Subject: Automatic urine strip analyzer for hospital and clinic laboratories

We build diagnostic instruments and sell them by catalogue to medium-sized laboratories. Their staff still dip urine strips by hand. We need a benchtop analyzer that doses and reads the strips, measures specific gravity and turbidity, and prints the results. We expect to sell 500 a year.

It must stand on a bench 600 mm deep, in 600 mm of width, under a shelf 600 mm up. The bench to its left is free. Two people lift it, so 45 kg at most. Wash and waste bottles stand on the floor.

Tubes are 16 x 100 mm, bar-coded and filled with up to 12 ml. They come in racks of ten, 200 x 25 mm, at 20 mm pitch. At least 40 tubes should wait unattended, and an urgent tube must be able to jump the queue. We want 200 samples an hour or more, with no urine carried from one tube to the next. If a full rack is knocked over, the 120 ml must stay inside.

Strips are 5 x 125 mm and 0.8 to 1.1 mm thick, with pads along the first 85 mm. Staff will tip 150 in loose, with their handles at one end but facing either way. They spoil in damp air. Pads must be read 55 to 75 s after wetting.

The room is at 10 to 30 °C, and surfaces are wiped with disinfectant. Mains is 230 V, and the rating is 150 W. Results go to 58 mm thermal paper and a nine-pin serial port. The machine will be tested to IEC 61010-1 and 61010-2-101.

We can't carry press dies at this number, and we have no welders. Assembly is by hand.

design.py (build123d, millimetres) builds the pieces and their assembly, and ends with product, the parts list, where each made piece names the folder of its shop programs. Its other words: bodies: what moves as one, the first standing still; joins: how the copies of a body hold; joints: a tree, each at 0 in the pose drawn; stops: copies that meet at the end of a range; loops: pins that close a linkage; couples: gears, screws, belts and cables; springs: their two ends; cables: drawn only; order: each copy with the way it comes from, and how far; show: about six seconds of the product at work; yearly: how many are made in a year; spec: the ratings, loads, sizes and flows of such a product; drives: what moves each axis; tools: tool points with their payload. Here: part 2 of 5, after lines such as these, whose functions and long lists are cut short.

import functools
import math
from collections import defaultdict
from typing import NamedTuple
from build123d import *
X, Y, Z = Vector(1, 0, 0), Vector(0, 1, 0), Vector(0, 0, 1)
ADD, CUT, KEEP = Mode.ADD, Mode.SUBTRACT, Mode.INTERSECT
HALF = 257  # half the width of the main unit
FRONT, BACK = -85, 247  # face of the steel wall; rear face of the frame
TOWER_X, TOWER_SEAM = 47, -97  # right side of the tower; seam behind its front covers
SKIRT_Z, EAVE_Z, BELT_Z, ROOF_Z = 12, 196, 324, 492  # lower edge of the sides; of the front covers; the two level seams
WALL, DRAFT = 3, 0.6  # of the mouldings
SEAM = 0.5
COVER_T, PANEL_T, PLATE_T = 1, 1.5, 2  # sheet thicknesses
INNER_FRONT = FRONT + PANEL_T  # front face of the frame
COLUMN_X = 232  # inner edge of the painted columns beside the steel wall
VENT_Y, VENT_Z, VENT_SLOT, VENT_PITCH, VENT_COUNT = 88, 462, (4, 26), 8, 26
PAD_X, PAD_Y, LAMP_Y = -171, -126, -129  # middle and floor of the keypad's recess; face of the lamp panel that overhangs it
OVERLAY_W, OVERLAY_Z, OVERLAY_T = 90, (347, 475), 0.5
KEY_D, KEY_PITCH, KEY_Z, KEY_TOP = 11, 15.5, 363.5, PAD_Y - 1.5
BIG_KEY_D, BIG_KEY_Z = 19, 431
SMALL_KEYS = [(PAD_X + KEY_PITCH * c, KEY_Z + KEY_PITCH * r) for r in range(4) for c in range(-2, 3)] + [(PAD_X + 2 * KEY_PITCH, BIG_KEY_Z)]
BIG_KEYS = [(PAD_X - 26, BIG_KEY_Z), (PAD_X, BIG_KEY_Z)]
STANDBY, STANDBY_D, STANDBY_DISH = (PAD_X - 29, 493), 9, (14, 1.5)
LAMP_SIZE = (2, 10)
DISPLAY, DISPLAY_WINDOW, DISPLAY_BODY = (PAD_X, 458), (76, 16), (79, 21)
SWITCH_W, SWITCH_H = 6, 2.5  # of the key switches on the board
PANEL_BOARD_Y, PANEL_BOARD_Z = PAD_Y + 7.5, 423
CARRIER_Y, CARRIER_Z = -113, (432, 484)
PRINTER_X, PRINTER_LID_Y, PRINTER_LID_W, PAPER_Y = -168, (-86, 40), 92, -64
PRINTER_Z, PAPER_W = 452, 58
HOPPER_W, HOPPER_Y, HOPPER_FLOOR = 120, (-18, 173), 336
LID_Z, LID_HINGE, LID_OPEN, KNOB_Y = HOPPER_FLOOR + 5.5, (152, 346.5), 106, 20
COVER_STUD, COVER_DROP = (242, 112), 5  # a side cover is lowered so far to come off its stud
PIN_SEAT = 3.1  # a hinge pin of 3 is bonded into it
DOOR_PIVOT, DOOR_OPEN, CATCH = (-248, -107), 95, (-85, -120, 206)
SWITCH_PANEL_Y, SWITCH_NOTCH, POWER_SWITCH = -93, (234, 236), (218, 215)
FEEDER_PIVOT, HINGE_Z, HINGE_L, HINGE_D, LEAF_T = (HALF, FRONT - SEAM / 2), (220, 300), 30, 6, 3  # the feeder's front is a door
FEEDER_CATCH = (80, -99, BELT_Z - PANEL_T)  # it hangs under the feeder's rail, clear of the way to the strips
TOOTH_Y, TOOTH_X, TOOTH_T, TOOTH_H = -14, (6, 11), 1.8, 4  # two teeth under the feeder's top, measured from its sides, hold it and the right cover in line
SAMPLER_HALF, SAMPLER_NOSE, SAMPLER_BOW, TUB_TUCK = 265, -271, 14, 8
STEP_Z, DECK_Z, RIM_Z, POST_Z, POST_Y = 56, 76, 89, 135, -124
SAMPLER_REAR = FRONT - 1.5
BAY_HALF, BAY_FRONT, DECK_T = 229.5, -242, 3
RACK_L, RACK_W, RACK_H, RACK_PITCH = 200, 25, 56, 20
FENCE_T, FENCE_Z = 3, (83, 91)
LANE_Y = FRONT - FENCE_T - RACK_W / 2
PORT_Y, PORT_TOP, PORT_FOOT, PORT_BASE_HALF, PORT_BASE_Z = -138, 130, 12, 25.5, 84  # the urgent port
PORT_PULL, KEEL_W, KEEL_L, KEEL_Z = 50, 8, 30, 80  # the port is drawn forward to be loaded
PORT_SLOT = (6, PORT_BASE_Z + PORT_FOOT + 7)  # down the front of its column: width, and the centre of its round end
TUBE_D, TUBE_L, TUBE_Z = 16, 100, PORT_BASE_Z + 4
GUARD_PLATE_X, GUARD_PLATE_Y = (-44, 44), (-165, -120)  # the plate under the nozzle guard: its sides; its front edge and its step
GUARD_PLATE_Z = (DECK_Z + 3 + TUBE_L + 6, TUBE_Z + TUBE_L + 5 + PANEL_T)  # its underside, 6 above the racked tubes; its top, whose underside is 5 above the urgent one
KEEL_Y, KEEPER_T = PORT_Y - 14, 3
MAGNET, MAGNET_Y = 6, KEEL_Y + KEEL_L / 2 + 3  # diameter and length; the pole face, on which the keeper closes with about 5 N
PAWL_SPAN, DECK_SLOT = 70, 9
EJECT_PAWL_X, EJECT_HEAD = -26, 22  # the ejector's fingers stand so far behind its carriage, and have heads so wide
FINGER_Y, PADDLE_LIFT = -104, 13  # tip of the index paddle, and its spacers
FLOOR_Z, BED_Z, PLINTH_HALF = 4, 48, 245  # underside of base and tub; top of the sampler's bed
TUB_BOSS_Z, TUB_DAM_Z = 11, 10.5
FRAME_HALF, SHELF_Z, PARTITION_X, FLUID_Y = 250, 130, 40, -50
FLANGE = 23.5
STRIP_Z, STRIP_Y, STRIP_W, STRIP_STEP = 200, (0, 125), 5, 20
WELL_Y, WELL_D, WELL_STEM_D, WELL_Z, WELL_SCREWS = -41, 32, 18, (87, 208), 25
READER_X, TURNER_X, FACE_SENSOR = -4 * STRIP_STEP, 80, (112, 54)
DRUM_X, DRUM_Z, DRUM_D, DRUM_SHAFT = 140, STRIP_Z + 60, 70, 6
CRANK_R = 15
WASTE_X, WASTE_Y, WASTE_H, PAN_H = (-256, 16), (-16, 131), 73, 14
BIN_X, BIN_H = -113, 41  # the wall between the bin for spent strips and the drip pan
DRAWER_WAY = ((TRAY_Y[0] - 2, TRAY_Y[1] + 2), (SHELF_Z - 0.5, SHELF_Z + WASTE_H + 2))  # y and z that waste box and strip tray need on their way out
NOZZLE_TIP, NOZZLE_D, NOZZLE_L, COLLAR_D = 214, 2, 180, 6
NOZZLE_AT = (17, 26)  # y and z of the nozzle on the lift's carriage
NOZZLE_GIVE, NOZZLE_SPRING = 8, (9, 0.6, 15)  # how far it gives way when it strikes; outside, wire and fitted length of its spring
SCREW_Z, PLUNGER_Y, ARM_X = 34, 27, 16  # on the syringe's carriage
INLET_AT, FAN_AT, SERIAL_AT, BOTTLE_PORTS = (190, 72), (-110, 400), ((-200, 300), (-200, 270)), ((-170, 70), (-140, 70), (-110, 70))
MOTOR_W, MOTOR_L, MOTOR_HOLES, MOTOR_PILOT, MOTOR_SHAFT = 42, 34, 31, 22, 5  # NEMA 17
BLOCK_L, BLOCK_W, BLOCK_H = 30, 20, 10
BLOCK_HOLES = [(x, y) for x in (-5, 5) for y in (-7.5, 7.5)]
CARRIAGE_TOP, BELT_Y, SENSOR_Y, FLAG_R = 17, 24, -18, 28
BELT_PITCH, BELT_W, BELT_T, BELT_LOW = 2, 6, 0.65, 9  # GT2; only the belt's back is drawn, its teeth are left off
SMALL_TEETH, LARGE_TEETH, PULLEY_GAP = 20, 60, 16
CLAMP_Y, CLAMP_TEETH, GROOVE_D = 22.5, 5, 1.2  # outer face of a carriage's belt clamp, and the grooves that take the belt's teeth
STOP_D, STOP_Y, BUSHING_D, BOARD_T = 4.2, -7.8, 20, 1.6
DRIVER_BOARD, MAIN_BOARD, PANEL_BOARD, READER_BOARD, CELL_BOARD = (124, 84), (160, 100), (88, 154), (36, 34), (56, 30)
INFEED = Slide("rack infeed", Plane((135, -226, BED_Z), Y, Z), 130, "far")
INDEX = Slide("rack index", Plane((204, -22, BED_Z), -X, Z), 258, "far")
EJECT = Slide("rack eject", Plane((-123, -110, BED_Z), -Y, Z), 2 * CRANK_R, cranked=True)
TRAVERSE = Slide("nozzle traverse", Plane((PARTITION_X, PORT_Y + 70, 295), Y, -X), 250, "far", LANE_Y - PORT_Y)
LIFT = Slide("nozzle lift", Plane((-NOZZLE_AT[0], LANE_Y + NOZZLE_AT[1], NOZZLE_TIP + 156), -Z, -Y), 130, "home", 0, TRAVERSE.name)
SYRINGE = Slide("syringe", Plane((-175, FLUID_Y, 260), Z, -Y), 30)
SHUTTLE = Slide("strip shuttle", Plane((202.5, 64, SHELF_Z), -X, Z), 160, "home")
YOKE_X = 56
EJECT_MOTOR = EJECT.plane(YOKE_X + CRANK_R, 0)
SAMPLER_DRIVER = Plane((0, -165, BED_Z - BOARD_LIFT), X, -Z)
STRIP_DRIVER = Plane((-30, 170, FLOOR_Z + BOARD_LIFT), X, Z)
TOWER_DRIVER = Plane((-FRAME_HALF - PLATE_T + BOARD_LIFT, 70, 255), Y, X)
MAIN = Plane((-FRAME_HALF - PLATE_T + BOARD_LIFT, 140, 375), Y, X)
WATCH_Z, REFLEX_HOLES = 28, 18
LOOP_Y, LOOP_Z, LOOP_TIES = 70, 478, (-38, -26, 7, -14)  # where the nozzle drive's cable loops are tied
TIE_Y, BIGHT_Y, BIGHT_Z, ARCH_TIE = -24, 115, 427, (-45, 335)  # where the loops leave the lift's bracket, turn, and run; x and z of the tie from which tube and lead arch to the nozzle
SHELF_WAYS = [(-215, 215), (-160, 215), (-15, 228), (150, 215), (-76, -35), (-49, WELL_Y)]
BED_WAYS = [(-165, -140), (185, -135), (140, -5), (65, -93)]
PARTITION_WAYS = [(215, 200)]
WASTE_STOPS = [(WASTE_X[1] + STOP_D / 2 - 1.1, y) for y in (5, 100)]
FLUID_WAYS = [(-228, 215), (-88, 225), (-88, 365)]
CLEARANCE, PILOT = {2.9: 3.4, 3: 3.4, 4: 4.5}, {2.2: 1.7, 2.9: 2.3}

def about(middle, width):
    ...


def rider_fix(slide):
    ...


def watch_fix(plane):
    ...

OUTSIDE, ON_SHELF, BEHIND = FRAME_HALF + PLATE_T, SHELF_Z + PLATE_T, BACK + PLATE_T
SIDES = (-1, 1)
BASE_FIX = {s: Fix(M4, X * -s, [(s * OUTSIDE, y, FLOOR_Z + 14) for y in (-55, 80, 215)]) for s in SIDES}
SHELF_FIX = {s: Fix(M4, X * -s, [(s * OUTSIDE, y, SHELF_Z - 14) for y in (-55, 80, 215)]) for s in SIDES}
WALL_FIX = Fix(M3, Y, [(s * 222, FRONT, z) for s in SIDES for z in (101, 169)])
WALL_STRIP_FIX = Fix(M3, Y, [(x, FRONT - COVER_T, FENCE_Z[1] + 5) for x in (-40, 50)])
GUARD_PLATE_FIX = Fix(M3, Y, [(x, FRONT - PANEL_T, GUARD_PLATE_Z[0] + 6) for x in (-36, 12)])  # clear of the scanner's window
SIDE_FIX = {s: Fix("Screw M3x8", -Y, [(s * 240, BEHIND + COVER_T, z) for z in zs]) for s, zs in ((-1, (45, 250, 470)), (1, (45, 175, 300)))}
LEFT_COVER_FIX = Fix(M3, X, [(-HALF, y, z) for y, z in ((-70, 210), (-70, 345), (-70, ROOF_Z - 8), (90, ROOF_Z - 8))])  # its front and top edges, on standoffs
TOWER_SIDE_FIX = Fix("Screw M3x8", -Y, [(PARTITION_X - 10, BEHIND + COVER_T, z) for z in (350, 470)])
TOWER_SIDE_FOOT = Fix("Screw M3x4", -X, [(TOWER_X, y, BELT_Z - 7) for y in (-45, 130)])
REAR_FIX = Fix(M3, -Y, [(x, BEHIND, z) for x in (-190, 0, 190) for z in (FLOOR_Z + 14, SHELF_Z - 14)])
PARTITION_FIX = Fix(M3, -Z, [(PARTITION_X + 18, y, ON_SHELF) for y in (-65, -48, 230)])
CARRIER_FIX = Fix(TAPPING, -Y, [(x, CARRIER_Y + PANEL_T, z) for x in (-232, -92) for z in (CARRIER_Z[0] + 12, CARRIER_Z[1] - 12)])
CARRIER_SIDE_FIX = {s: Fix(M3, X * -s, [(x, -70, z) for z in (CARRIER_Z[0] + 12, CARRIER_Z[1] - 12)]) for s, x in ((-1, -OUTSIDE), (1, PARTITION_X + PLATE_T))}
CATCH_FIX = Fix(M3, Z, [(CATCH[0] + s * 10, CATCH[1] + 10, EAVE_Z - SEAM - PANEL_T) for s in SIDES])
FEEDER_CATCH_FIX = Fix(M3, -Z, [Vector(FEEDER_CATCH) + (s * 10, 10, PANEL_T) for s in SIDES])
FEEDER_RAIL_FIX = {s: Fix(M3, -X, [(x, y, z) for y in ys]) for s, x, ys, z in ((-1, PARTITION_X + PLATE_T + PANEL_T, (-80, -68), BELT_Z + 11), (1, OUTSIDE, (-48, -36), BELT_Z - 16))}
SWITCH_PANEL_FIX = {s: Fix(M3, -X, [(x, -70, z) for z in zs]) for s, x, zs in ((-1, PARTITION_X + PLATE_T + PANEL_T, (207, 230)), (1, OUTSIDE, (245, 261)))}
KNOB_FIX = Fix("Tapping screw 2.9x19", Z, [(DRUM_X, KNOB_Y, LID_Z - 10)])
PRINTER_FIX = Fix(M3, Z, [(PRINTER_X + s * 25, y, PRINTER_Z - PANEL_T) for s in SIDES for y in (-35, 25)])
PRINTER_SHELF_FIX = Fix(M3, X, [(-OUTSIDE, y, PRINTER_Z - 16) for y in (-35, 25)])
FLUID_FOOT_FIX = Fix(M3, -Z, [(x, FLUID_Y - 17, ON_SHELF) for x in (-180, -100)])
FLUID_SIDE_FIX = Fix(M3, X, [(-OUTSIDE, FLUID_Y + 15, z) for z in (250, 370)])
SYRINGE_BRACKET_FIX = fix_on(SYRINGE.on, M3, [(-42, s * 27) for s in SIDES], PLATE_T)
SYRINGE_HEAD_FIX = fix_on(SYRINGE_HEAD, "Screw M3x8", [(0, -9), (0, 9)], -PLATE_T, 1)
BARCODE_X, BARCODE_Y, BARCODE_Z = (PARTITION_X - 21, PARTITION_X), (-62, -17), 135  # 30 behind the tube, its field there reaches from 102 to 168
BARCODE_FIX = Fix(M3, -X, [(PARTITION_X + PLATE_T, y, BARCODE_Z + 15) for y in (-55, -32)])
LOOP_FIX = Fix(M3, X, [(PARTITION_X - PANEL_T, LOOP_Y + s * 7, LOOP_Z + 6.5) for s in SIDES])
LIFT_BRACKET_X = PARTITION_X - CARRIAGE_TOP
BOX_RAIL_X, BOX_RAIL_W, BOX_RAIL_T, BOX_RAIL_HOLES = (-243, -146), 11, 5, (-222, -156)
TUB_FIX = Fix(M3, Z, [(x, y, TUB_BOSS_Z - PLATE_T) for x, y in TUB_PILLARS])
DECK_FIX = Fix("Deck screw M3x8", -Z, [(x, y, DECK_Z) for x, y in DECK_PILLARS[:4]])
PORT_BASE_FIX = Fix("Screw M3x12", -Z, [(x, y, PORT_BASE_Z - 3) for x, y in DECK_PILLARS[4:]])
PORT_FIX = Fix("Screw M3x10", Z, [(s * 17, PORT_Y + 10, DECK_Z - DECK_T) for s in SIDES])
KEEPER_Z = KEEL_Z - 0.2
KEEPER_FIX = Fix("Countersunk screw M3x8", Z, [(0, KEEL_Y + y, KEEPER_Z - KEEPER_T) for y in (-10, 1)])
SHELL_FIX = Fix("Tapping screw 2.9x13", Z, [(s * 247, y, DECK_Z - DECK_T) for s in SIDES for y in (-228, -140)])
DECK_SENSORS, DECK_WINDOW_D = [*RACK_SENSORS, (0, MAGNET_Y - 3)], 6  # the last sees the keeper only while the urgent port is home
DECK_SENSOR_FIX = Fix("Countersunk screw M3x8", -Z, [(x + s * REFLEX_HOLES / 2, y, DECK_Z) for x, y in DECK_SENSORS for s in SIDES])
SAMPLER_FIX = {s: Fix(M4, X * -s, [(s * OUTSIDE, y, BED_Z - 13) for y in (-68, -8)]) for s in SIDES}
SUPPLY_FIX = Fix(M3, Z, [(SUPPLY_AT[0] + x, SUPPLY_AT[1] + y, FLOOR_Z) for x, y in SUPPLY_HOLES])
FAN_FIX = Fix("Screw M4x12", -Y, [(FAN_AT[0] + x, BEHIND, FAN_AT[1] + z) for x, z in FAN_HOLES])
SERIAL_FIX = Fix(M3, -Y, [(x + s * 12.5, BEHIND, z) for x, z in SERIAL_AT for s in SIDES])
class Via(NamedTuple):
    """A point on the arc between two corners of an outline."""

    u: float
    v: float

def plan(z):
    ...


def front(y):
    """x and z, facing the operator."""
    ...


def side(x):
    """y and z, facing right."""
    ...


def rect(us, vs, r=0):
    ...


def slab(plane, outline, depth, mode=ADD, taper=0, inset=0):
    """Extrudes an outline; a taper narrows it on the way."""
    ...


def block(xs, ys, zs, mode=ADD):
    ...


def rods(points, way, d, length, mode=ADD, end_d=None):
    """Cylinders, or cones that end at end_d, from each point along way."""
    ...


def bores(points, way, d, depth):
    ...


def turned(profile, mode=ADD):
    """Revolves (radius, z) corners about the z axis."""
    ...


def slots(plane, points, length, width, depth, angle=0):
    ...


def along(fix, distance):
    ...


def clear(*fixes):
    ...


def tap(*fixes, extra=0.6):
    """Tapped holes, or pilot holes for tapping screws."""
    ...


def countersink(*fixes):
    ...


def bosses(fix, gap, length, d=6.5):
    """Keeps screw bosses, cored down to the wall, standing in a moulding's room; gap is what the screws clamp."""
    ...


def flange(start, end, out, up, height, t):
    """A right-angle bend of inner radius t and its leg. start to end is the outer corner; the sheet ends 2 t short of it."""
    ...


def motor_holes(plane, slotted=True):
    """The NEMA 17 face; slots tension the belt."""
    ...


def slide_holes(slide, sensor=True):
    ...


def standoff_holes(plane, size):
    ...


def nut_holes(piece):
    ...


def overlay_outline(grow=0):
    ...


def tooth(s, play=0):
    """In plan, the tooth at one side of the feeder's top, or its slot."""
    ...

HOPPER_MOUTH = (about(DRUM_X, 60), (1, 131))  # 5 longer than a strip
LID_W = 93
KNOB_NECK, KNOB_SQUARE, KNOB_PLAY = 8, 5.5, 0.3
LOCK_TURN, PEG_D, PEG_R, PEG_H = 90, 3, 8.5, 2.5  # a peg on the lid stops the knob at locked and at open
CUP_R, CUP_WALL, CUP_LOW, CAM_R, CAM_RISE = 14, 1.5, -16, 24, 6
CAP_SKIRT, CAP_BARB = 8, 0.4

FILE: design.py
def make_hopper_lid():
    with BuildPart() as lid:
        slab(plan(LID_Z), rect(about(DRUM_X, LID_W), (HOPPER_Y[0] + 14, LID_HINGE[0] + 3), 3), WALL, taper=DRAFT)
        for s in SIDES:
            slab(plan(LID_Z + WALL), rect(about(DRUM_X + s * (LID_W / 2 - 5.5), 4.4), (LID_HINGE[0] - 5, LID_HINGE[0] + 2.9)), 5.5, taper=DRAFT)
            slab(plan(LID_Z), rect(about(DRUM_X + s * 27.5, 2), (HOPPER_MOUTH[1][0] + 6, HOPPER_MOUTH[1][1] - 6)), -8, taper=DRAFT)  # stiffens it against the gasket
        bores([(DRUM_X - LID_W / 2, *LID_HINGE)], X, PIN_SEAT, LID_W)
        bores([(DRUM_X, KNOB_Y, LID_Z)], Z, KNOB_NECK + 0.5, WALL)
        rods([(DRUM_X, KNOB_Y + PEG_R, LID_Z + WALL)], Z, PEG_D, PEG_H, end_d=PEG_D - 0.1)
    return lid.part


def make_lid_knob():
    """Its neck turns in the lid, and its square turns the cup below."""
    shoulder = -WALL - KNOB_PLAY
    with BuildPart() as knob:
        turned([(0, shoulder), (KNOB_NECK / 2, shoulder), (KNOB_NECK / 2, 0), (12, 0), (12, 6, 1), (0, 6)])
        slab(side(-3.5), [(-11, 5), (11, 5), (10, 20, 4), (-10, 20, 4)], 7)
        block(about(0, KNOB_SQUARE), about(0, KNOB_SQUARE), (shoulder - 3, shoulder))
        bores([(0, 0, shoulder - 3)], Z, PILOT[2.9], 14)
        with BuildSketch() as groove:
            with BuildLine() as way:
                CenterArc((0, 0), PEG_R, 2, LOCK_TURN - 4)
            SlotArc(way.wire(), PEG_D + 0.6)
        extrude(groove.sketch, PEG_H + 0.5, mode=CUT)
    return knob.part


def make_desiccant_cup():
    """Turns with the knob. Its cam passes under the frame's ledge and draws the lid down by up to 6. z = 0 is the lid's underside."""
    top, low, ledge, inner = -KNOB_PLAY, CUP_LOW, HOPPER_FLOOR - LID_Z, CUP_R - CUP_WALL
    nose, middle, heel = [(CAM_R * math.sin(math.radians(a)), -CAM_R * math.cos(math.radians(a))) for a in (-46, 0, 15)]
    with BuildPart() as cup:
        slab(plan(low + 2), [(0, 0), nose, Via(*middle), heel], ledge - low - 2)
        slab(front(0), [(-2, ledge), (nose[0], ledge - CAM_RISE), (nose[0], ledge)], CAM_R, CUT)
        rods([(0, 0, low)], Z, 2 * CUP_R, top - low)
        turned(rect((5.5, inner), (low, top - CUP_WALL)), CUT)
        turned([(inner - 1, low + CAP_SKIRT - 2.2), (inner, low + CAP_SKIRT - 2.2), (inner + 0.5, low + CAP_SKIRT - 1.5), (inner + 0.5, low + CAP_SKIRT + 0.5), (inner - 1, low + CAP_SKIRT + 0.5)], CUT)
        block(about(0, KNOB_SQUARE + KNOB_PLAY), about(0, KNOB_SQUARE + KNOB_PLAY), (top - 3.3, top), CUT)
        bores([(0, 0, low)], Z, CLEARANCE[3], -low)
        bores([(0, 0, low)], Z, 6.5, KNOB_FIX.seats[0][2] - LID_Z - low)
    return cup.part


def make_desiccant_cap():
    """Snaps into the cup from below, and is pulled off by its brim to change the sachet."""
    r, tip, t = CUP_R - CUP_WALL - 0.1, CAP_SKIRT, 1
    barb = [(r, tip - 2.2), (r + 0.1 + CAP_BARB, tip - 1.4), (r - 0.1, tip)]
    with BuildPart() as cap:
        turned([(0, -CUP_WALL), (CUP_R + 1.5, -CUP_WALL), (CUP_R + 1.5, 0), (r, 0), *barb, (r - t, tip), (r - t, 0), (0, 0)])
        with Locations((0, 0, tip / 2)), PolarLocations(r, 6):
            Box(6, 7, tip, mode=CUT)
        with PolarLocations(8, 10):
            Box(5, 1.6, 2 * CUP_WALL, mode=CUT)
    return cap.part


GASKET_T, GASKET_W = 4, 3  # extra soft EPDM sponge, ASTM D1056 2A0: the shut lid presses it to 3 with about 15 N


def make_lid_gasket():
    with BuildPart() as gasket:
        slab(plan(HOPPER_FLOOR + 2.5), rect(*HOPPER_MOUTH, 3), GASKET_T, inset=-0.5 - GASKET_W)
        slab(plan(HOPPER_FLOOR + 2.5), rect(*HOPPER_MOUTH, 3), GASKET_T, CUT, inset=-0.5)
    return gasket.part


SHELL_HEM = DECK_Z + 2  # lower edge of the walls round the bay


def sampler_outline(rear=SAMPLER_REAR):
    corner = SAMPLER_NOSE + SAMPLER_BOW
    return [(-SAMPLER_HALF, rear), (-SAMPLER_HALF, corner, 12), Via(0, SAMPLER_NOSE), (SAMPLER_HALF, corner, 12), (SAMPLER_HALF, rear)]


def sampler_body(wall=0):
    slab(plan(STEP_Z), sampler_outline(), POST_Z - STEP_Z - wall, taper=DRAFT, inset=wall)
    slab(side(-280), [(-280, RIM_Z - wall), (POST_Y + wall, RIM_Z - wall), (POST_Y + 6 + wall, POST_Z + 1), (-280, POST_Z + 1)], 560, CUT)
    slab(plan(POST_Z + 1), rect(about(0, 2 * (BAY_HALF + 2.6 + wall)), (BAY_FRONT - 0.6 - wall, -60)), SHELL_HEM - POST_Z - 1, CUT, DRAFT)


@functools.cache
def sampler_shell_skin():
    with BuildPart() as skin:
        sampler_body()
        tops = [f for f in skin.faces() if f.normal_at().Z > 0.99 and f.center().Z > SHELL_HEM + 1]
        slopes = [f for f in skin.faces() if f.normal_at().Y < -0.9 and f.center().Z > RIM_Z]
        edges = {e for f in tops + slopes for e in f.edges()}
        fillet([e for e in edges if e.center().Y < FRONT - 6 and abs(e.center().Y - POST_Y) > 0.5], 2)
    return skin.part


def make_sampler_shell():
    with BuildPart() as room:
        sampler_body(WALL)
        slab(plan(STEP_Z), rect((-256, 256), (-200, -60)), SHELL_HEM - STEP_Z, taper=DRAFT)
        slab(plan(STEP_Z), rect((200, 250), (FINGER_Y - 3, -60)), FENCE_Z[0] - STEP_Z, taper=DRAFT)  # the index paddle parks here
        bosses(SHELL_FIX, DECK_T + PANEL_T, 12)
    with BuildPart() as shell:
        add(sampler_shell_skin())
        add(room.part, mode=CUT)
        tap(SHELL_FIX)
    return shell.part


def tub_body(wall=0):
    top = STEP_Z - SEAM
    slab(plan(top), sampler_outline(-60), SKIRT_Z + wall - top, taper=TUB_TUCK, inset=wall)
    slab(plan(SKIRT_Z + wall), rect(about(0, 2 * PLINTH_HALF), (BAY_FRONT, -60), 8), FLOOR_Z - SKIRT_Z, taper=TUB_TUCK, inset=wall)


@functools.cache
def sampler_tub_skin():
    with BuildPart() as skin:
        tub_body()
        slab(plan(STEP_Z), rect((-280, 280), (-280, SAMPLER_REAR)), -STEP_Z, KEEP, DRAFT)
        rods(TUB_FIX.seats, -Z, 7, TUB_BOSS_Z, CUT, 7.4)
    return skin.part


def make_sampler_tub():
    """The sampler's lower half on its recessed plinth; behind the dam at its back it holds 250 ml of what is spilt."""
    with BuildPart() as room:
        tub_body(WALL)
        slab(plan(TUB_DAM_Z), rect((-280, 280), (SAMPLER_REAR - WALL, -50)), -TUB_DAM_Z, CUT, -DRAFT)
        rods(along(TUB_FIX, PLATE_T), -Z, 12, TUB_BOSS_Z, CUT, 12.4)
    with BuildPart() as tub:
        add(sampler_tub_skin())
        add(room.part, mode=CUT)
        clear(TUB_FIX)
    return tub.part


WASTE_RIM, WASTE_STEP = SHELF_Z + WASTE_H, READER_X - 8.6  # where the high sides end, against the strip tray
WASTE_PROFILE = [(WASTE_X[0] - 30, WASTE_RIM), (WASTE_STEP, WASTE_RIM), (WASTE_STEP + 1, SHELF_Z + PAN_H), (WASTE_X[1] + 30, SHELF_Z + PAN_H)]


@functools.cache
def waste_box_skin():
    with BuildPart() as skin:
        slab(plan(WASTE_RIM), rect(WASTE_X, WASTE_Y, 6), -WASTE_H, taper=1)
        slab(front(WASTE_Y[1] + 1), [*WASTE_PROFILE, (WASTE_PROFILE[-1][0], SHELF_Z), (WASTE_PROFILE[0][0], SHELF_Z)], WASTE_Y[1] - WASTE_Y[0] + 2, KEEP)
    return skin.part


def make_waste_box():
    """Slides out to the left. Its low end is a drip pan under the strip tray; the wrong way round, its front meets the tray's ramp half way in."""
    with BuildPart() as room:
        slab(plan(WASTE_RIM), rect(WASTE_X, WASTE_Y, 6), 2 - WASTE_H, ADD, 1, 2)
        slab(plan(SHELF_Z + BIN_H), rect((BIN_X - 1.5, BIN_X), (WASTE_Y[0] - 1, WASTE_Y[1] + 1)), -BIN_H, CUT, -DRAFT)
    with BuildPart() as box:
        add(waste_box_skin())
        add(room.part, mode=CUT)
        middle, rim = sum(WASTE_Y) / 2, WASTE_RIM
        slab(side(WASTE_X[0]), [(middle - 25, rim), (middle - 20, rim - 16, 5), (middle + 20, rim - 16, 5), (middle + 25, rim)], 5, CUT)
    return box.part


def make_box_rail():
    """Leads the waste box in; y = 0 is its guiding edge."""
    (left, right), w = BOX_RAIL_X, BOX_RAIL_W
    with BuildPart() as rail:
        slab(plan(0), [(left, 4), (left + 15, 0), (right, 0, 1), (right, w, 2), (left, w, 2)], BOX_RAIL_T)
        bores([(x, w / 2, 0) for x in BOX_RAIL_HOLES], Z, CLEARANCE[3], BOX_RAIL_T)
    return rail.part


# ---------------------------------------------------------------- keypad
def make_overlay():
    with BuildPart() as overlay:
        slab(front(PAD_Y), overlay_outline(), -OVERLAY_T)
        bores([(x, PAD_Y, z) for x, z in SMALL_KEYS], Y, KEY_D + 0.6, OVERLAY_T)
        bores([(x, PAD_Y, z) for x, z in BIG_KEYS], Y, BIG_KEY_D + 0.6, OVERLAY_T)
        slab(front(PAD_Y), rect(about(DISPLAY[0], DISPLAY_WINDOW[0]), about(DISPLAY[1], DISPLAY_WINDOW[1]), 1), -OVERLAY_T, CUT)
    return overlay.part


KEY_BACK, PIPE_Y = PANEL_BOARD_Y - SWITCH_H, PANEL_BOARD_Y - 2.3


def make_key_mat():
    (left, right), low, high = about(PAD_X, 4 * KEY_PITCH + 14), KEY_Z - 7, KEY_Z + 3 * KEY_PITCH + 7
    with BuildPart() as mat:
        slab(front(KEY_BACK), [(left, low, 4), (right, low, 4), (right, BIG_KEY_Z + 7, 4), (right - 14, BIG_KEY_Z + 7, 4), (right - 14, high, 2), (left, high, 4)], KEY_BACK - PAD_Y - WALL)
        rods([(x, PAD_Y + WALL, z) for x, z in SMALL_KEYS], -Y, KEY_D, PAD_Y + WALL - KEY_TOP, end_d=KEY_D - 0.4)
    return mat.part


def make_key_cap(d=BIG_KEY_D, face=PAD_Y, top=KEY_TOP):
    brim, height = KEY_BACK - face - WALL, KEY_BACK - top
    with BuildPart() as cap:
        turned([(0, 0), (d / 2 + 1.5, 0), (d / 2 + 1.5, brim), (d / 2, brim), (d / 2 - 0.2, height, 0.8), (0, height)])
    return cap.part


def make_start_key():
    return make_key_cap()


def make_stop_key():
    return make_key_cap()


def make_standby_key():
    return make_key_cap(STANDBY_D, LAMP_Y, LAMP_Y - 0.5)


def make_light_pipe():
    with BuildPart() as pipe:
        slab(plan(0), rect(about(0, LAMP_SIZE[1]), (0, PIPE_Y - LAMP_Y)), LAMP_SIZE[0])
    return pipe.part


# ---------------------------------------------------------------- steel covers and the wall
WALL_TOP, COLUMN_Z = EAVE_Z - SEAM, (86, 192)
SCANNER_WINDOW = rect((21, 38), (FENCE_Z[1] + 11, 185), 1)
WASTE_WINDOW = rect(*DRAWER_WAY, 1)


def vents(x):
    places = [(VENT_Y + VENT_PITCH * (k - (VENT_COUNT - 1) / 2), VENT_Z) for k in range(VENT_COUNT)]
    slots(side(x), places, VENT_SLOT[1], VENT_SLOT[0], 2 * COVER_T, 90)


def side_cover(s, top, nose):
    """A side of the main unit with its column in front and its return behind."""
    t, x, face, rear = COVER_T, s * HALF, INNER_FRONT - COVER_T, BEHIND + COVER_T
    outline = [(face + 2 * t, SKIRT_Z), (rear - 2 * t, SKIRT_Z), (rear - 2 * t, top), (nose, top), (nose, EAVE_Z), (face + 2 * t, EAVE_Z)]
    slab(side(x), outline, -s * t)
    flange((x, face, COLUMN_Z[0]), (x, face, EAVE_Z - 2), -Y, X * -s, HALF - COLUMN_X, t)
    flange((x, rear, SKIRT_Z), (x, rear, top), Y, X * -s, HALF - COLUMN_X, t)
    (u, v), half = COVER_STUD, STOP_D / 2 + 0.3
    bayonet = [(COLUMN_X, v + COVER_DROP + half), (u + half, v + COVER_DROP + half), (u + half, v - half), (u - half, v - half), (u - half, v + COVER_DROP - half), (COLUMN_X, v + COVER_DROP - half)]
    slab(front(face), [(s * a, b) for a, b in bayonet], -t, CUT)  # behind the sampler's post
    clear(SIDE_FIX[s])


def make_left_cover():
    with BuildPart() as cover:
        side_cover(-1, ROOF_Z, TOWER_SEAM + 1.5)
        vents(-HALF)
        slab(side(-HALF), WASTE_WINDOW, COVER_T, CUT)
        clear(LEFT_COVER_FIX)
    return cover.part


def make_right_cover():
    t, (near, far) = COVER_T, (TOOTH_Y - 10, BACK - 27)
    with BuildPart() as cover:
        side_cover(1, BELT_Z, FRONT)
        block((HALF - t, HALF), (near - t, far + t), (BELT_Z - 2 * t, BELT_Z), CUT)
        flange((HALF, near, BELT_Z), (HALF, far, BELT_Z), Z, -X, 16, t)
        slab(plan(BELT_Z), tooth(1, 0.2), -t, CUT)
        slots(side(HALF), [(-60, 292)], 40, 9, t, 90)
        for z in HINGE_Z:
            block((HALF - t, HALF), (FRONT, FRONT + HINGE_D / 2 + 0.3), (z - HINGE_L / 2 - 0.5, z + HINGE_L / 2 + 0.5 + COVER_DROP), CUT)
    return cover.part


def make_tower_side():
    """Between its two feet a ledge bears the left edge of the feeder's top."""
    t, rear, hem, foot, (near, far) = COVER_T, BEHIND + COVER_T, BELT_Z + SEAM, BELT_Z - 14, (-33, 118)
    feet = [(-56, hem), (-56, foot), (near, foot), (near, BELT_Z + t), (far, BELT_Z + t), (far, foot), (150, foot), (150, hem)]
    with BuildPart() as cover:
        slab(side(TOWER_X), [(TOWER_SEAM + SEAM, hem), *feet, (rear - 2 * t, hem), (rear - 2 * t, ROOF_Z), (TOWER_SEAM + SEAM, ROOF_Z)], -t)
        flange((TOWER_X, rear, hem), (TOWER_X, rear, ROOF_Z), Y, -X, 25, t)
        flange((TOWER_X - t, near + 2, BELT_Z - t), (TOWER_X - t, far - 2, BELT_Z - t), -Z, X, 19, t)
        slab(plan(BELT_Z), tooth(-1, 0.2), -t, CUT)
        vents(TOWER_X)
        clear(TOWER_SIDE_FIX, TOWER_SIDE_FOOT)
    return cover.part


def make_rear_panel():
    t = PLATE_T
    outline = [(-OUTSIDE, 8), (OUTSIDE, 8), (OUTSIDE, BELT_Z + 16), (56, BELT_Z + 16), (56, BELT_Z - 2), (43, BELT_Z - 2), (43, ROOF_Z + 15), (-OUTSIDE, ROOF_Z + 15)]
    with BuildPart() as panel:
        slab(front(BEHIND), outline, t)
        clear(REAR_FIX, *SIDE_FIX.values(), TOWER_SIDE_FIX, FAN_FIX, SERIAL_FIX)
        nut_holes("Rear panel")
        for row, length in enumerate((70, 66, 60, 44)):
            slots(front(BEHIND), [(FAN_AT[0], FAN_AT[1] + s * (4.5 + 9 * row)) for s in SIDES], length, 5, t)
        slots(front(BEHIND), [(20 + 10 * k, 70) for k in range(12)], 50, 5, t, 90)
        slab(front(BEHIND), rect(about(INLET_AT[0], 28), about(INLET_AT[1], 48), 2), t, CUT)  # IEC 60320 C14
        for x, z in SERIAL_AT:  # nine-pin D, for the host and below it for the hand-held reader
            slab(front(BEHIND), rect(about(x, 18), about(z, 10), 2), t, CUT)
        bores([(x, BEHIND, z) for x, z in BOTTLE_PORTS], -Y, 8.4, t)
    return panel.part


def make_steel_wall():
    t, half = PANEL_T, COLUMN_X - SEAM
    with BuildPart() as wall:
        slab(front(FRONT), [(-half, FENCE_Z[0]), (half, FENCE_Z[0]), (half, WALL_TOP), (-48, WALL_TOP), (-48, WALL_TOP - 2 * t), (-half, WALL_TOP - 2 * t)], -t)
        flange((-half, FRONT + t, WALL_TOP), (-52, FRONT + t, WALL_TOP), Z, -Y, FRONT + t - CATCH[1], t)  # closes the eaves
        slab(plan(WALL_TOP), [(-half, -114), (-half, -96), (-255, -96, 3), (-255, -114, 3)], -t)
        slab(front(FRONT), SCANNER_WINDOW, -t, CUT)
        slab(front(FRONT), rect(about(0, 5), about(SHELF_Z + WATCH_Z, 10), 0.8), -t, CUT)
        clear(WALL_FIX, CATCH_FIX)
        nut_holes("Steel wall")
    return wall.part


def make_scanner_window():
    """A dark red filter behind the wall's bar-code window."""
    with BuildPart() as pane:
        slab(front(FRONT + PANEL_T), SCANNER_WINDOW, -COVER_T, inset=-4)
    return pane.part


def make_wall_strip():
    with BuildPart() as strip:
        slab(front(FRONT), rect((-45, 55), (FENCE_Z[1], FENCE_Z[1] + 10), 1), COVER_T)
        clear(WALL_STRIP_FIX)
    return strip.part


def make_guard_plate():
    """Closes the nozzle guard just above the tubes; one hole over the lane and one over the urgent port let the nozzle through."""
    t, (left, right), (near, step), (low, top) = PANEL_T, GUARD_PLATE_X, GUARD_PLATE_Y, GUARD_PLATE_Z
    with BuildPart() as plate:
        block((left, right), (step + 2 * t, FRONT - 2 * t), (low, low + t))
        slab(plan(top), [(left, near, 3), (right, near, 20), (right, step - t), (left, step - t)], -t)
        flange((left, FRONT, low), (right, FRONT, low), Y, Z, 10, t)
        flange((left, step, low), (right, step, low), -Y, Z, (top - low) / 2, t)
        flange((left, step + t, top), (right, step + t, top), Y, -Z, (top - low) / 2, t)
        bores([(0, y, top) for y in (LANE_Y, PORT_Y)], -Z, 8, top - low)
        clear(GUARD_PLATE_FIX)
    return plate.part


def make_lane_fence():
    with BuildPart() as fence:
        slab(front(FRONT), rect(about(0, 2 * BAY_HALF - 2), FENCE_Z, 1), FENCE_T)
    return fence.part


def make_switch_panel():
    """Only its band below the door is seen. Its right end passes over the lower hinge."""
    t, left, low, (step, notch), high = PANEL_T, PARTITION_X + PLATE_T, EAVE_Z + 1, SWITCH_NOTCH, 268
    right, edge = FRAME_HALF - 2 * t, notch + 1
    outline = [(left + 2 * t, low), (step + 4, low), (step + 4, edge), (right, edge), (right, high), (step - 10, high), (step - 30, edge), (left + 2 * t, edge)]
    with BuildPart() as panel:
        slab(front(SWITCH_PANEL_Y), outline, -t)
        for x, out, zs in ((left, -X, (low, edge)), (FRAME_HALF, X, (edge, high))):
            flange((x, SWITCH_PANEL_Y, zs[0]), (x, SWITCH_PANEL_Y, zs[1]), out, Y, 32, t)
        bores([(POWER_SWITCH[0], SWITCH_PANEL_Y, POWER_SWITCH[1])], Y, 16.2, t)
        clear(SWITCH_PANEL_FIX[-1])
        nut_holes("Switch panel")
    return panel.part


# ---------------------------------------------------------------- sampler
def make_deck():
    outline = [(-255, -245, 3), (255, -245, 3), (255, -93, 3), (226, -93, 2), (226, -75, 3), (-226, -75, 3), (-226, -93, 2), (-255, -93, 3)]
    with BuildPart() as deck:
        slab(plan(DECK_Z), outline, -DECK_T)
        slots(plan(DECK_Z), [(INFEED.on.origin.X + s * PAWL_SPAN / 2, -179) for s in SIDES], 160, DECK_SLOT, DECK_T, 90)
        slots(plan(DECK_Z), [(EJECT.on.origin.X + s * PAWL_SPAN / 2, -156) for s in SIDES], 150, DECK_SLOT, DECK_T, 90)
        heads = [EJECT.at(EJECT_PAWL_X + PLATE_T / 2, s * PAWL_SPAN / 2) for s in SIDES]
        slots(plan(DECK_Z), [(p.X, p.Y) for p in heads], EJECT_HEAD + 4, 5, DECK_T)  # the heads pass through these at assembly
        bores([(x, y, DECK_Z) for x, y in DECK_SENSORS], -Z, DECK_WINDOW_D, DECK_T)
        countersink(DECK_FIX, DECK_SENSOR_FIX)
        clear(SHELL_FIX, PORT_FIX, PORT_BASE_FIX)
    return deck.part


def make_deck_window():
    """Closes the hole over a sensor, flush with the deck."""
    with BuildPart() as window:
        rods([(0, 0, 0)], Z, DECK_WINDOW_D - 0.1, DECK_T)
    return window.part


def cheek(s):
    """The black lining of a bay's end; its foot lies between deck and shell. The index paddle parks under the right one."""
    t, x, rear = PANEL_T, s * BAY_HALF, FRONT - 4
    heel = FINGER_Y - 2 if s > 0 else rear - 3
    block((x + s * 2 * t, s * 254), (BAY_FRONT + 2, heel), (DECK_Z, DECK_Z + t))
    flange((x, BAY_FRONT + 2, DECK_Z), (x, heel, DECK_Z), X * -s, Z, RIM_Z - DECK_Z - 1, t)
    slab(side(x), [(POST_Y + 2, RIM_Z - 1), (POST_Y + 2, FENCE_Z[0]), (rear - 3, FENCE_Z[0]), (rear + 2, RIM_Z + 4), (rear + 2, POST_Z - 1), (POST_Y + 8, POST_Z - 1, 2)], s * t)
    clear(SHELL_FIX)


def make_left_cheek():
    with BuildPart() as part:
        cheek(-1)
    return part.part


def make_right_cheek():
    with BuildPart() as part:
        cheek(1)
    return part.part


PORT_TRACK = (KEEL_Y - KEEL_L / 2 - PORT_PULL, KEEL_Y + KEEL_L / 2 + 0.5)

KEEL_WAY, KEEPER_WAY = rect(about(0, KEEL_W + 0.2), PORT_TRACK, 3.2), rect(about(0, 2 * KEEL_W + 1), (PORT_TRACK[0] - 1, MAGNET_Y + 0.2), 3.2)
MAGNET_POCKET = rect(about(0, MAGNET + 4), (MAGNET_Y - 0.1, MAGNET_Y + MAGNET), 2)


def make_port_base():
    """Parts the two bays and is the track of the urgent port."""
    with BuildPart() as base:
        slab(plan(DECK_Z), rect(about(0, 2 * PORT_BASE_HALF), (BAY_FRONT + 2, LANE_Y - RACK_W / 2 - 2), 3), PORT_BASE_Z - DECK_Z)
        slab(plan(PORT_BASE_Z), rect(about(0, 2 * PORT_BASE_HALF - 8), (BAY_FRONT + 6, PORT_TRACK[0] - 4), 4), -3, CUT)
        slab(plan(DECK_Z), KEEL_WAY, PORT_BASE_Z - DECK_Z, CUT)
        slab(plan(DECK_Z), KEEPER_WAY, KEEL_Z - DECK_Z, CUT)
        slab(plan(DECK_Z), MAGNET_POCKET, MAGNET + 0.2, CUT)
        clear(PORT_BASE_FIX)
        tap(PORT_FIX, extra=1)
    return base.part


def make_urgent_port():
    with BuildPart() as port:
        slab(plan(PORT_BASE_Z), rect((-20, 20), (PORT_Y - 31, PORT_Y + 18), 3), PORT_FOOT)
        slab(plan(PORT_BASE_Z), rect(about(0, 24), about(PORT_Y, 24), 3), PORT_TOP - PORT_BASE_Z)
        slab(plan(PORT_BASE_Z), rect(about(0, KEEL_W), about(KEEL_Y, KEEL_L), 3.5), KEEPER_Z - PORT_BASE_Z)
        bores([(0, PORT_Y, PORT_TOP)], -Z, TUBE_D + 1, PORT_TOP - TUBE_Z)
        slots(front(PORT_Y - 12), [(0, PORT_TOP)], 2 * (PORT_TOP - PORT_SLOT[1]) + PORT_SLOT[0], PORT_SLOT[0], 6, 90)
        tap(KEEPER_FIX, extra=KEEPER_T)
    return port.part


def make_port_keeper():
    """Holds the port down on its track; its end closes on the magnet."""
    with BuildPart() as keeper:
        slab(plan(KEEPER_Z), rect(about(0, 2 * KEEL_W), (KEEL_Y - KEEL_L / 2, MAGNET_Y), 3.5), -KEEPER_T)
        countersink(KEEPER_FIX)
    return keeper.part


def make_sampler_bed():
    """Carries the sampler's three drives. Its side flanges slide in on those of the base and are screwed to the uprights."""
    t, edge, (near, far) = PLATE_T, FRAME_HALF - 2 * PLATE_T, (-230, 8)
    with BuildPart() as bed:
        slab(plan(BED_Z), [(-edge, near), (-200, -250), (200, -250), (edge, near), (edge, far), (-edge, far)], -t)
        for s in SIDES:
            flange((s * FRAME_HALF, near, BED_Z), (s * FRAME_HALF, far, BED_Z), X * s, -Z, 22, t)
        for slide in (INFEED, INDEX, EJECT):
            slide_holes(slide)
        motor_holes(EJECT_MOTOR, False)
        nut_holes("Sampler bed")
        bores([(x, y, BED_Z) for x, y in BED_WAYS], -Z, BUSHING_D, t)
        standoff_holes(SAMPLER_DRIVER, DRIVER_BOARD)
    return bed.part


def rider_holes():
    bores([(x, y, CARRIAGE_TOP) for x, y in BLOCK_HOLES], Z, CLEARANCE[3], PLATE_T)


def pawls(x):
    """Two fingers that rise through the deck's slots."""
    for s in SIDES:
        low, high = about(s * PAWL_SPAN / 2, 7)
        flange((x, low, CARRIAGE_TOP), (x, high, CARRIAGE_TOP), -X, Z, FENCE_Z[0] - 1 - BED_Z - CARRIAGE_TOP, PLATE_T)


def make_pawl_bar():
    """Pushes the waiting racks to the lane."""
    x, half = -15.5, PAWL_SPAN / 2 + 3.5
    with BuildPart() as bar:
        slab(plan(CARRIAGE_TOP), [(x + 4, -half), (-2, -half, 2), (-2, -13, 2), (10, -13, 2), (10, 13, 2), (-2, 13, 2), (-2, half, 2), (x + 4, half)], PLATE_T)
        pawls(x)
        rider_holes()
    return bar.part


def make_ejector():
    """Pushes a finished rack out of the lane; the crank pin runs in its cross slot."""
    x, half, (near, far) = EJECT_PAWL_X, PAWL_SPAN / 2 + 3.5, about(YOKE_X, 18)
    outline = [(x + 4, -half), (-11, -half, 2), (-11, -13, 2), (near, -13, 2), (near, -24, 3), (far, -24, 3), (far, 24, 3), (near, 24, 3), (near, 13, 2), (-11, 13, 2), (-11, half, 2), (x + 4, half)]
    with BuildPart() as yoke:
        slab(plan(CARRIAGE_TOP), outline, PLATE_T)
        pawls(x)
        for s in SIDES:
            slab(side(x), rect(about(s * PAWL_SPAN / 2, EJECT_HEAD), (DECK_Z + 1.5 - BED_Z, FENCE_Z[0] - 1 - BED_Z), 1), PLATE_T)
        slots(plan(CARRIAGE_TOP), [(YOKE_X, 0)], 2 * CRANK_R + 7, MOTOR_SHAFT + 0.4, PLATE_T, 90)
        rider_holes()
    return yoke.part


def make_index_paddle():
    """Reaches under the fence and steps the rack along the lane. At home its finger lies outside the bay."""
    face, tip = INDEX.on.origin.X - BAY_HALF - 1, INDEX.on.origin.Y - FINGER_Y
    with BuildPart() as paddle:
        slab(plan(CARRIAGE_TOP), [(-10, -13, 2), (10, -13, 2), (10, 13, 2), (face, 58, 6), (face, tip, 1), (face - 11, tip, 3), (face - 11, 35, 6)], PLATE_T)
        rider_holes()
    return paddle.part


# ---------------------------------------------------------------- frame
def make_base():
    t = PLATE_T
    with BuildPart() as base:
        block(about(0, 2 * FRAME_HALF - 4 * t), (INNER_FRONT, BACK - 2 * t), (FLOOR_Z, FLOOR_Z + t))
        for s in SIDES:
            flange((s * FRAME_HALF, INNER_FRONT, FLOOR_Z), (s * FRAME_HALF, BACK - 2 * t, FLOOR_Z), X * s, Z, 22, t)
        flange((-225, BACK, FLOOR_Z), (225, BACK, FLOOR_Z), Y, Z, 22, t)
        nut_holes("Base")
        clear(SUPPLY_FIX)
        standoff_holes(STRIP_DRIVER, DRIVER_BOARD)
    return base.part


def make_shelf():
    t, near = PLATE_T, INNER_FRONT + PLATE_T
    with BuildPart() as shelf:
        block(about(0, 2 * FRAME_HALF - 4 * t), (near + 2 * t, BACK - 2 * t), (SHELF_Z - t, SHELF_Z))
        for s in SIDES:
            flange((s * FRAME_HALF, near + 2 * t, SHELF_Z), (s * FRAME_HALF, BACK - 2 * t, SHELF_Z), X * s, -Z, 22, t)
        notch = BARCODE_X[0] - 1, BARCODE_X[1] + 1
        for left, right in ((-210, notch[0]), (notch[1], 210)):
            flange((left, near, SHELF_Z), (right, near, SHELF_Z), -Y, -Z, 22, t)
        block(notch, (near, BARCODE_Y[1] + 1), (SHELF_Z - t, SHELF_Z), CUT)
        flange((-225, BACK, SHELF_Z), (225, BACK, SHELF_Z), Y, -Z, 22, t)
        slide_holes(SHUTTLE)
        nut_holes("Shelf")
        bores([(0, WELL_Y, SHELF_Z)], -Z, WELL_STEM_D + 0.4, t)
        slots(plan(SHELF_Z), [(0, WELL_Y)], WELL_SCREWS + CLEARANCE[3], CLEARANCE[3], t, 90)
        bores([(x, y, SHELF_Z) for x, y in SHELF_WAYS], -Z, BUSHING_D, t)
        bores([(x, y, SHELF_Z) for x, y in WASTE_STOPS], -Z, STOP_D, t)
    return shelf.part


def upright(s, top):
    t, x, low = PLATE_T, s * OUTSIDE, FLOOR_Z + 2
    block((x, x - s * t), (INNER_FRONT + 2 * t, BACK - 2 * t), (low, top))
    flange((x, INNER_FRONT, COLUMN_Z[0]), (x, INNER_FRONT, COLUMN_Z[1]), -Y, X * -s, 38, t)
    flange((x, BACK, low + 24), (x, BACK, top), Y, X * -s, FLANGE, t)
    clear(BASE_FIX[s], SHELF_FIX[s], SAMPLER_FIX[s])
    bores([(s * COVER_STUD[0], INNER_FRONT, COVER_STUD[1])], Y, STOP_D, t)
    nut_holes("Left upright" if s < 0 else "Right upright")


def make_left_upright():
    with BuildPart() as part:
        upright(-1, ROOF_Z - 2)
        slab(side(-OUTSIDE), WASTE_WINDOW, PLATE_T, CUT)
        slab(side(-OUTSIDE), rect((55, 200), (445, 478), 6), PLATE_T, CUT)
        clear(CARRIER_SIDE_FIX[-1], PRINTER_SHELF_FIX, FLUID_SIDE_FIX)
        bores(LEFT_COVER_FIX.seats, X, STOP_D, HALF - FRAME_HALF)
        standoff_holes(TOWER_DRIVER, DRIVER_BOARD)
        standoff_holes(MAIN, MAIN_BOARD)
    return part.part


def make_right_upright():
    with BuildPart() as part:
        upright(1, BELT_Z - COVER_DROP - 3)
        slab(side(OUTSIDE), rect((10, 130), (160, 280), 10), -PLATE_T, CUT)
        clear(SWITCH_PANEL_FIX[1], FEEDER_RAIL_FIX[1])
    return part.part


def make_partition():
    """Stands between tower and feeder, over the strip tray, and carries the nozzle's traverse."""
    t, x, low, top, rear = PLATE_T, PARTITION_X, SHELF_Z + 2 * PLATE_T, ROOF_Z - 2, BACK - 2 * PLATE_T
    arch = [(-24, low), (-24, STRIP_Z + 9, 8), (146, STRIP_Z + 9, 8), (146, low)]
    outline = [(-81, low), *arch, (rear, low), (rear, top), (-90, top), (-90, 262), (-81, 253)]
    with BuildPart() as wall:
        slab(side(x), outline, t)
        for near, far in ((-76, -36), (214, rear - 2)):
            flange((x, near, SHELF_Z), (x, far, SHELF_Z), -Z, X, 26, t)
        flange((x + t, BACK, 250), (x + t, BACK, top), Y, -X, FLANGE, t)
        slab(side(x), rect((-40, 205), (345, 478), 10), t, CUT)
        slide_holes(TRAVERSE)
        bores([(x, p[1], p[2]) for p in TOWER_SIDE_FOOT.seats], X, STOP_D, t)
        bores([(x, y, z) for y, z in PARTITION_WAYS], X, BUSHING_D, t)
        clear(PARTITION_FIX, CARRIER_SIDE_FIX[1], BARCODE_FIX)
        nut_holes("Partition")
    return wall.part


def make_front_carrier():
    """Spans the tower behind its front cover."""
    t = PANEL_T
    with BuildPart() as carrier:
        block((2 * t - FRAME_HALF, PARTITION_X - 2 * t), (CARRIER_Y, CARRIER_Y + t), CARRIER_Z)
        for x, out in ((-FRAME_HALF, -X), (PARTITION_X, X)):
            flange((x, CARRIER_Y, CARRIER_Z[0]), (x, CARRIER_Y, CARRIER_Z[1]), out, Y, 52, t)
        clear(CARRIER_FIX)
        nut_holes("Front carrier")
    return carrier.part


def make_feeder_rail():
    """Spans the feeder's doorway. It bears the front edge of the feeder's top, and the door's catch."""
    t, left, right, low = PANEL_T, PARTITION_X + PLATE_T, FRAME_HALF, BELT_Z - PANEL_T
    (near, far), ear, (catch, nose, _) = (FRONT - 2, -61), (-55, -29), FEEDER_CATCH
    tongue = [(catch - 16, near), (catch - 16, nose + 3, 3), (catch + 16, nose + 3, 3), (catch + 16, near)]
    outline = [(left + 2 * t, near), *tongue, (right - 2 * t, near, 2), (right - 2 * t, ear[1]), (right - 20, ear[1], 3), (right - 24, far, 1), (left + 2 * t, far)]
    with BuildPart() as rail:
        slab(plan(low), outline, t)
        flange((left, near, low), (left, far, low), -X, Z, 20, t)
        flange((right, ear[0], BELT_Z), (right, ear[1], BELT_Z), X, -Z, FLANGE, t)
        flange((left + 10, far + 2 * t, BELT_Z), (right - 28, far + 2 * t, BELT_Z), Y, -Z, 12, t)
        clear(FEEDER_RAIL_FIX[-1], FEEDER_CATCH_FIX)
        nut_holes("Feeder rail")
    return rail.part


def make_loop_bracket():
    t, (near, far), tip = PANEL_T, about(LOOP_Y, 26), LOOP_TIES[0] - 9
    with BuildPart() as bracket:
        slab(plan(LOOP_Z), [(tip, near, 4), (PARTITION_X - 2 * t, near), (PARTITION_X - 2 * t, far), (tip, far, 4)], t)
        flange((PARTITION_X, near, LOOP_Z), (PARTITION_X, far, LOOP_Z), X, Z, 12, t)
        slots(plan(LOOP_Z), [(x + s * 3.5, LOOP_Y) for x in LOOP_TIES for s in SIDES], 6, 2, t, 90)
        clear(LOOP_FIX)
    return bracket.part


def make_printer_shelf():
    t, ys = PANEL_T, (-48, 38)
    with BuildPart() as shelf:
        slab(plan(PRINTER_Z), [(2 * t - FRAME_HALF, ys[0]), (PRINTER_X + 36, ys[0], 4), (PRINTER_X + 36, ys[1], 4), (2 * t - FRAME_HALF, ys[1])], -t)
        flange((-FRAME_HALF, ys[0], PRINTER_Z), (-FRAME_HALF, ys[1], PRINTER_Z), -X, -Z, 25, t)
        clear(PRINTER_FIX)
        nut_holes("Printer shelf")
    return shelf.part


def make_sensor_bracket():
    t = PANEL_T
    with BuildPart() as bracket:
        slab(plan(0), [(-16, 2 * t), (16, 2 * t), (16, 22, 2), (-16, 22, 2)], t)
        flange((-16, 0, 0), (16, 0, 0), -Y, Z, WATCH_Z + 7, t)
        bores([(x, 0, WATCH_Z) for x in about(0, REFLEX_HOLES)], Y, CLEARANCE[3], t)
        bores([(0, 0, WATCH_Z)], Y, 5, t)
        clear(watch_fix(Plane.XY))
    return bracket.part


# ---------------------------------------------------------------- parts that the drives share
def pitch_radius(teeth):
    return teeth * BELT_PITCH / (2 * math.pi)


def tip_radius(teeth):
    return round(pitch_radius(teeth) - 0.254, 1)


BELT_RUN = BELT_Y - tip_radius(SMALL_TEETH) - BELT_T / 2
FLAG_SIZE, FLAG_Z, BELT_SLOT = (8, 2), 4.5, (0.8, BELT_LOW + BELT_W + 0.2)
BELT_GROOVES = [(BELT_PITCH * (k - (CLAMP_TEETH - 1) / 2), BELT_RUN + 0.55) for k in range(CLAMP_TEETH)]


def make_carriage():
    """Rides on a guide's block, with the home flag on one side; on the other a toothed slot goes over the belt and locks into its teeth."""
    half = [(FLAG_SIZE[0] / 2, SENSOR_Y - FLAG_SIZE[1] / 2, 0), (FLAG_SIZE[0] / 2, -12, 2.6), (10, -12, 2), (10, 12, 1), (6, 12, 2.6), (6, CLAMP_Y, 1)]
    with BuildPart() as carriage:
        slab(plan(BLOCK_H), half + [(-x, y, r) for x, y, r in reversed(half)], CARRIAGE_TOP - BLOCK_H)
        block(about(0, FLAG_SIZE[0]), about(SENSOR_Y, FLAG_SIZE[1]), (FLAG_Z, BLOCK_H))
        block((-7, 7), about(BELT_RUN, BELT_SLOT[0]), (BLOCK_H, BELT_SLOT[1]), CUT)
        bores([(x, y, BLOCK_H) for x, y in BLOCK_HOLES], Z, CLEARANCE[3], 10)
        bores([(x, y, BLOCK_H) for x, y in BELT_GROOVES], Z, GROOVE_D, BELT_SLOT[1] - BLOCK_H)
    return carriage.part


CRANK_Z = (8.5, 16.5)


def make_crank():
    with BuildPart() as crank:
        slab(plan(CRANK_Z[0]), rect((-CRANK_R - 6, 7), (-7, 7), 4), CRANK_Z[1] - CRANK_Z[0])
        bores([(0, 0, 0)], Z, MOTOR_SHAFT + 0.02, 20)
        bores([(-CRANK_R, 0, 0)], Z, MOTOR_SHAFT - 0.02, 20)  # the pin is pressed in
        bores([(0, 0, sum(CRANK_Z) / 2)], X, 3, 10)
    return crank.part


# ---------------------------------------------------------------- nozzle drive and fluidics
def make_lift_bracket():
    """Rides on the traverse and is the bed of the lift. The loops are tied to its top flange, the nozzle's tube and lead to the side one."""
    t, y, z = PLATE_T, LIFT.on.origin.Y, TRAVERSE.on.origin.Z
    (left, tie), edge, low, top = ARCH_TIE, LIFT_BRACKET_X - 2 * t, NOZZLE_TIP - 1, BIGHT_Z - 2
    near, far = about(tie, 20)
    outline = [(left + 2 * t, low, 3), (edge, low, 3), (edge, top - 75), (31, top - 63), (31, top - 2 * t, 3), (left, top - 2 * t), (left, far + 8), (left + 2 * t, far + 4)]
    with BuildPart() as bracket:
        slab(front(y), outline, -t)
        flange((LIFT_BRACKET_X, y, z - 14), (LIFT_BRACKET_X, y, z + 14), X, Y, TRAVERSE.rider.position.Y + 11 - y, t)
        flange((left, y, top), (17, y, top), Z, Y, TIE_Y + 8 - y, t)
        bores([(LOOP_TIES[2], TIE_Y - 15, top)], -Z, 14, t)
        flange((left, y + t, near), (left, y + t, far), -X, -Y, y + t - LANE_Y + 10, t)
        slots(plan(top), [(x + s * 3, TIE_Y) for x in LOOP_TIES for s in SIDES], 6, 2, t, 90)
        slots(side(left), [(LANE_Y - 1 + s * 5, tie) for s in SIDES], 6, 2, t, 90)
        slide_holes(LIFT)
        nut_holes("Lift bracket")
        clear(rider_fix(TRAVERSE))
    return bracket.part


HOLDER_STEP, HOLDER_TOP, HOLDER_L, HOLDER_SIDE = CARRIAGE_TOP + 5, NOZZLE_AT[1] + 7, 20, NOZZLE_AT[0] + 10
COLLAR_FLANGE, COLLAR_SHOULDER_D, CLIP_D, CLIP_T, CRASH_SENSOR = (11, 2), 7.5, 5, 0.7, (4, 12)
COLLAR_GUIDE = COLLAR_FLANGE[1] + NOZZLE_SPRING[2]  # from here up the collar runs in the holder
COLLAR_L = COLLAR_GUIDE + HOLDER_L + 2.5
COLLAR_GROOVES = [(3.6, COLLAR_GUIDE + 3, 5), (CLIP_D, COLLAR_GUIDE + HOLDER_L, CLIP_T + 0.05)]  # diameter, start and width: the neck, and for the E-clip


def make_nozzle_holder():
    (y, z), xs = NOZZLE_AT, about(0, HOLDER_L)
    with BuildPart() as holder:
        slab(plan(CARRIAGE_TOP), rect(xs, (-13, HOLDER_SIDE), 2), HOLDER_STEP - CARRIAGE_TOP)
        slab(plan(CARRIAGE_TOP), rect(xs, (y - 5.5, HOLDER_SIDE), 2), HOLDER_TOP - CARRIAGE_TOP)
        bores([(xs[0], y, z)], X, COLLAR_D, HOLDER_L)
        bores([(0, y, z)], Y, CRASH_SENSOR[0], HOLDER_SIDE - y)
        rider_holes()
        bores([(*p, CARRIAGE_TOP + PLATE_T) for p in BLOCK_HOLES], Z, 6.5, 3)
    return holder.part


def make_nozzle_collar():
    """A spring holds it down. A strike lifts it with 2 to 5 N, and its neck comes before the crash sensor, which stops the lift."""
    (d, t), r, bore, shoulder = COLLAR_FLANGE, COLLAR_D / 2 - 0.02, NOZZLE_D / 2 + 0.025, COLLAR_GUIDE - NOZZLE_GIVE
    with BuildPart() as collar:
        turned([(bore, 0), (d / 2, 0), (d / 2, t), (COLLAR_SHOULDER_D / 2, t), (COLLAR_SHOULDER_D / 2, shoulder), (r, shoulder), (r, COLLAR_L - 0.4), (r - 0.4, COLLAR_L), (bore, COLLAR_L)])
        for root, z, width in COLLAR_GROOVES:
            turned(rect((root / 2, COLLAR_D), (z, z + width)), CUT)
    return collar.part


def make_nozzle_spring():
    outer, wire, fitted = NOZZLE_SPRING
    return make_ring(outer, outer - 2 * wire, fitted)


def make_nozzle():
    with BuildPart() as nozzle:
        rods([(0, 0, 0)], Z, NOZZLE_D, NOZZLE_L)
        bores([(0, 0, 0)], Z, NOZZLE_D - 1, NOZZLE_L)
    return nozzle.part


WELL_BORE, WELL_FLOOR, WELL_FLAT_W = 10, 98, 12
WELL_PORTS = {"drain": (8, 95, 5), "rinse": (14, 160, 5), "relief": (14, 178, 5), "overflow": (14, 196, 8)}  # radius of its flat, height and thread


def make_wash_well():
    """Hangs through the shelf. Filled to its overflow it washes 90 of the nozzle; 12 ml in a tube wet 76. Drawn about its axis, z as in the machine."""
    (low, rim), r, stem, bore = WELL_Z, WELL_D / 2, WELL_STEM_D / 2, WELL_BORE / 2
    with BuildPart() as well:
        turned([(0, low), (stem - 0.5, low), (stem, low + 0.5), (stem, SHELF_Z), (r, SHELF_Z), (r, rim), (bore + 2, rim), (bore, rim - 2), (bore, WELL_FLOOR), (0, WELL_FLOOR - 3)])
        bores([(0, y, SHELF_Z) for y in about(0, WELL_SCREWS)], Z, 3, 8)
        for flat, z, d in WELL_PORTS.values():
            block((-r, -flat), (-r, r), about(z, WELL_FLAT_W), CUT)  # the fitting's gasket seals on it
            bores([(0, 0, z)], -X, d, flat)
    return well.part


def make_fluid_panel():
    t, right, top = PLATE_T, -60, 395
    with BuildPart() as panel:
        slab(front(FLUID_Y), [(2 * t - FRAME_HALF, SHELF_Z + 2 * t), (right, SHELF_Z + 2 * t), (right, top, 4), (2 * t - FRAME_HALF, top)], -t)
        flange((-238, FLUID_Y + t, SHELF_Z), (-90, FLUID_Y + t, SHELF_Z), -Z, -Y, FLANGE + t, t)
        flange((-FRAME_HALF, FLUID_Y, 238), (-FRAME_HALF, FLUID_Y, 382), -X, Y, FLANGE, t)
        slide_holes(SYRINGE)
        bores([(x, FLUID_Y, z) for x, z in FLUID_WAYS], Y, BUSHING_D, t)
        nut_holes("Fluid panel")
        clear(FLUID_FOOT_FIX, SYRINGE_HEAD_FIX)
    return panel.part


def make_syringe_bracket():
    t, x = PLATE_T, -24
    with BuildPart() as bracket:
        slab(plan(0), [(-50, -33, 3), (-34, -33, 3), (x - 2 * t, -21), (x - 2 * t, 21), (-34, 33, 3), (-50, 33, 3)], t)
        flange((x, -21, 0), (x, 21, 0), X, Z, SCREW_Z + 21, t)
        motor_holes(Plane((x, 0, SCREW_Z), Y, X), False)
        bores([SYRINGE.on.to_local_coords(p) for p in SYRINGE_BRACKET_FIX.seats], -Z, CLEARANCE[3], t)
    return bracket.part
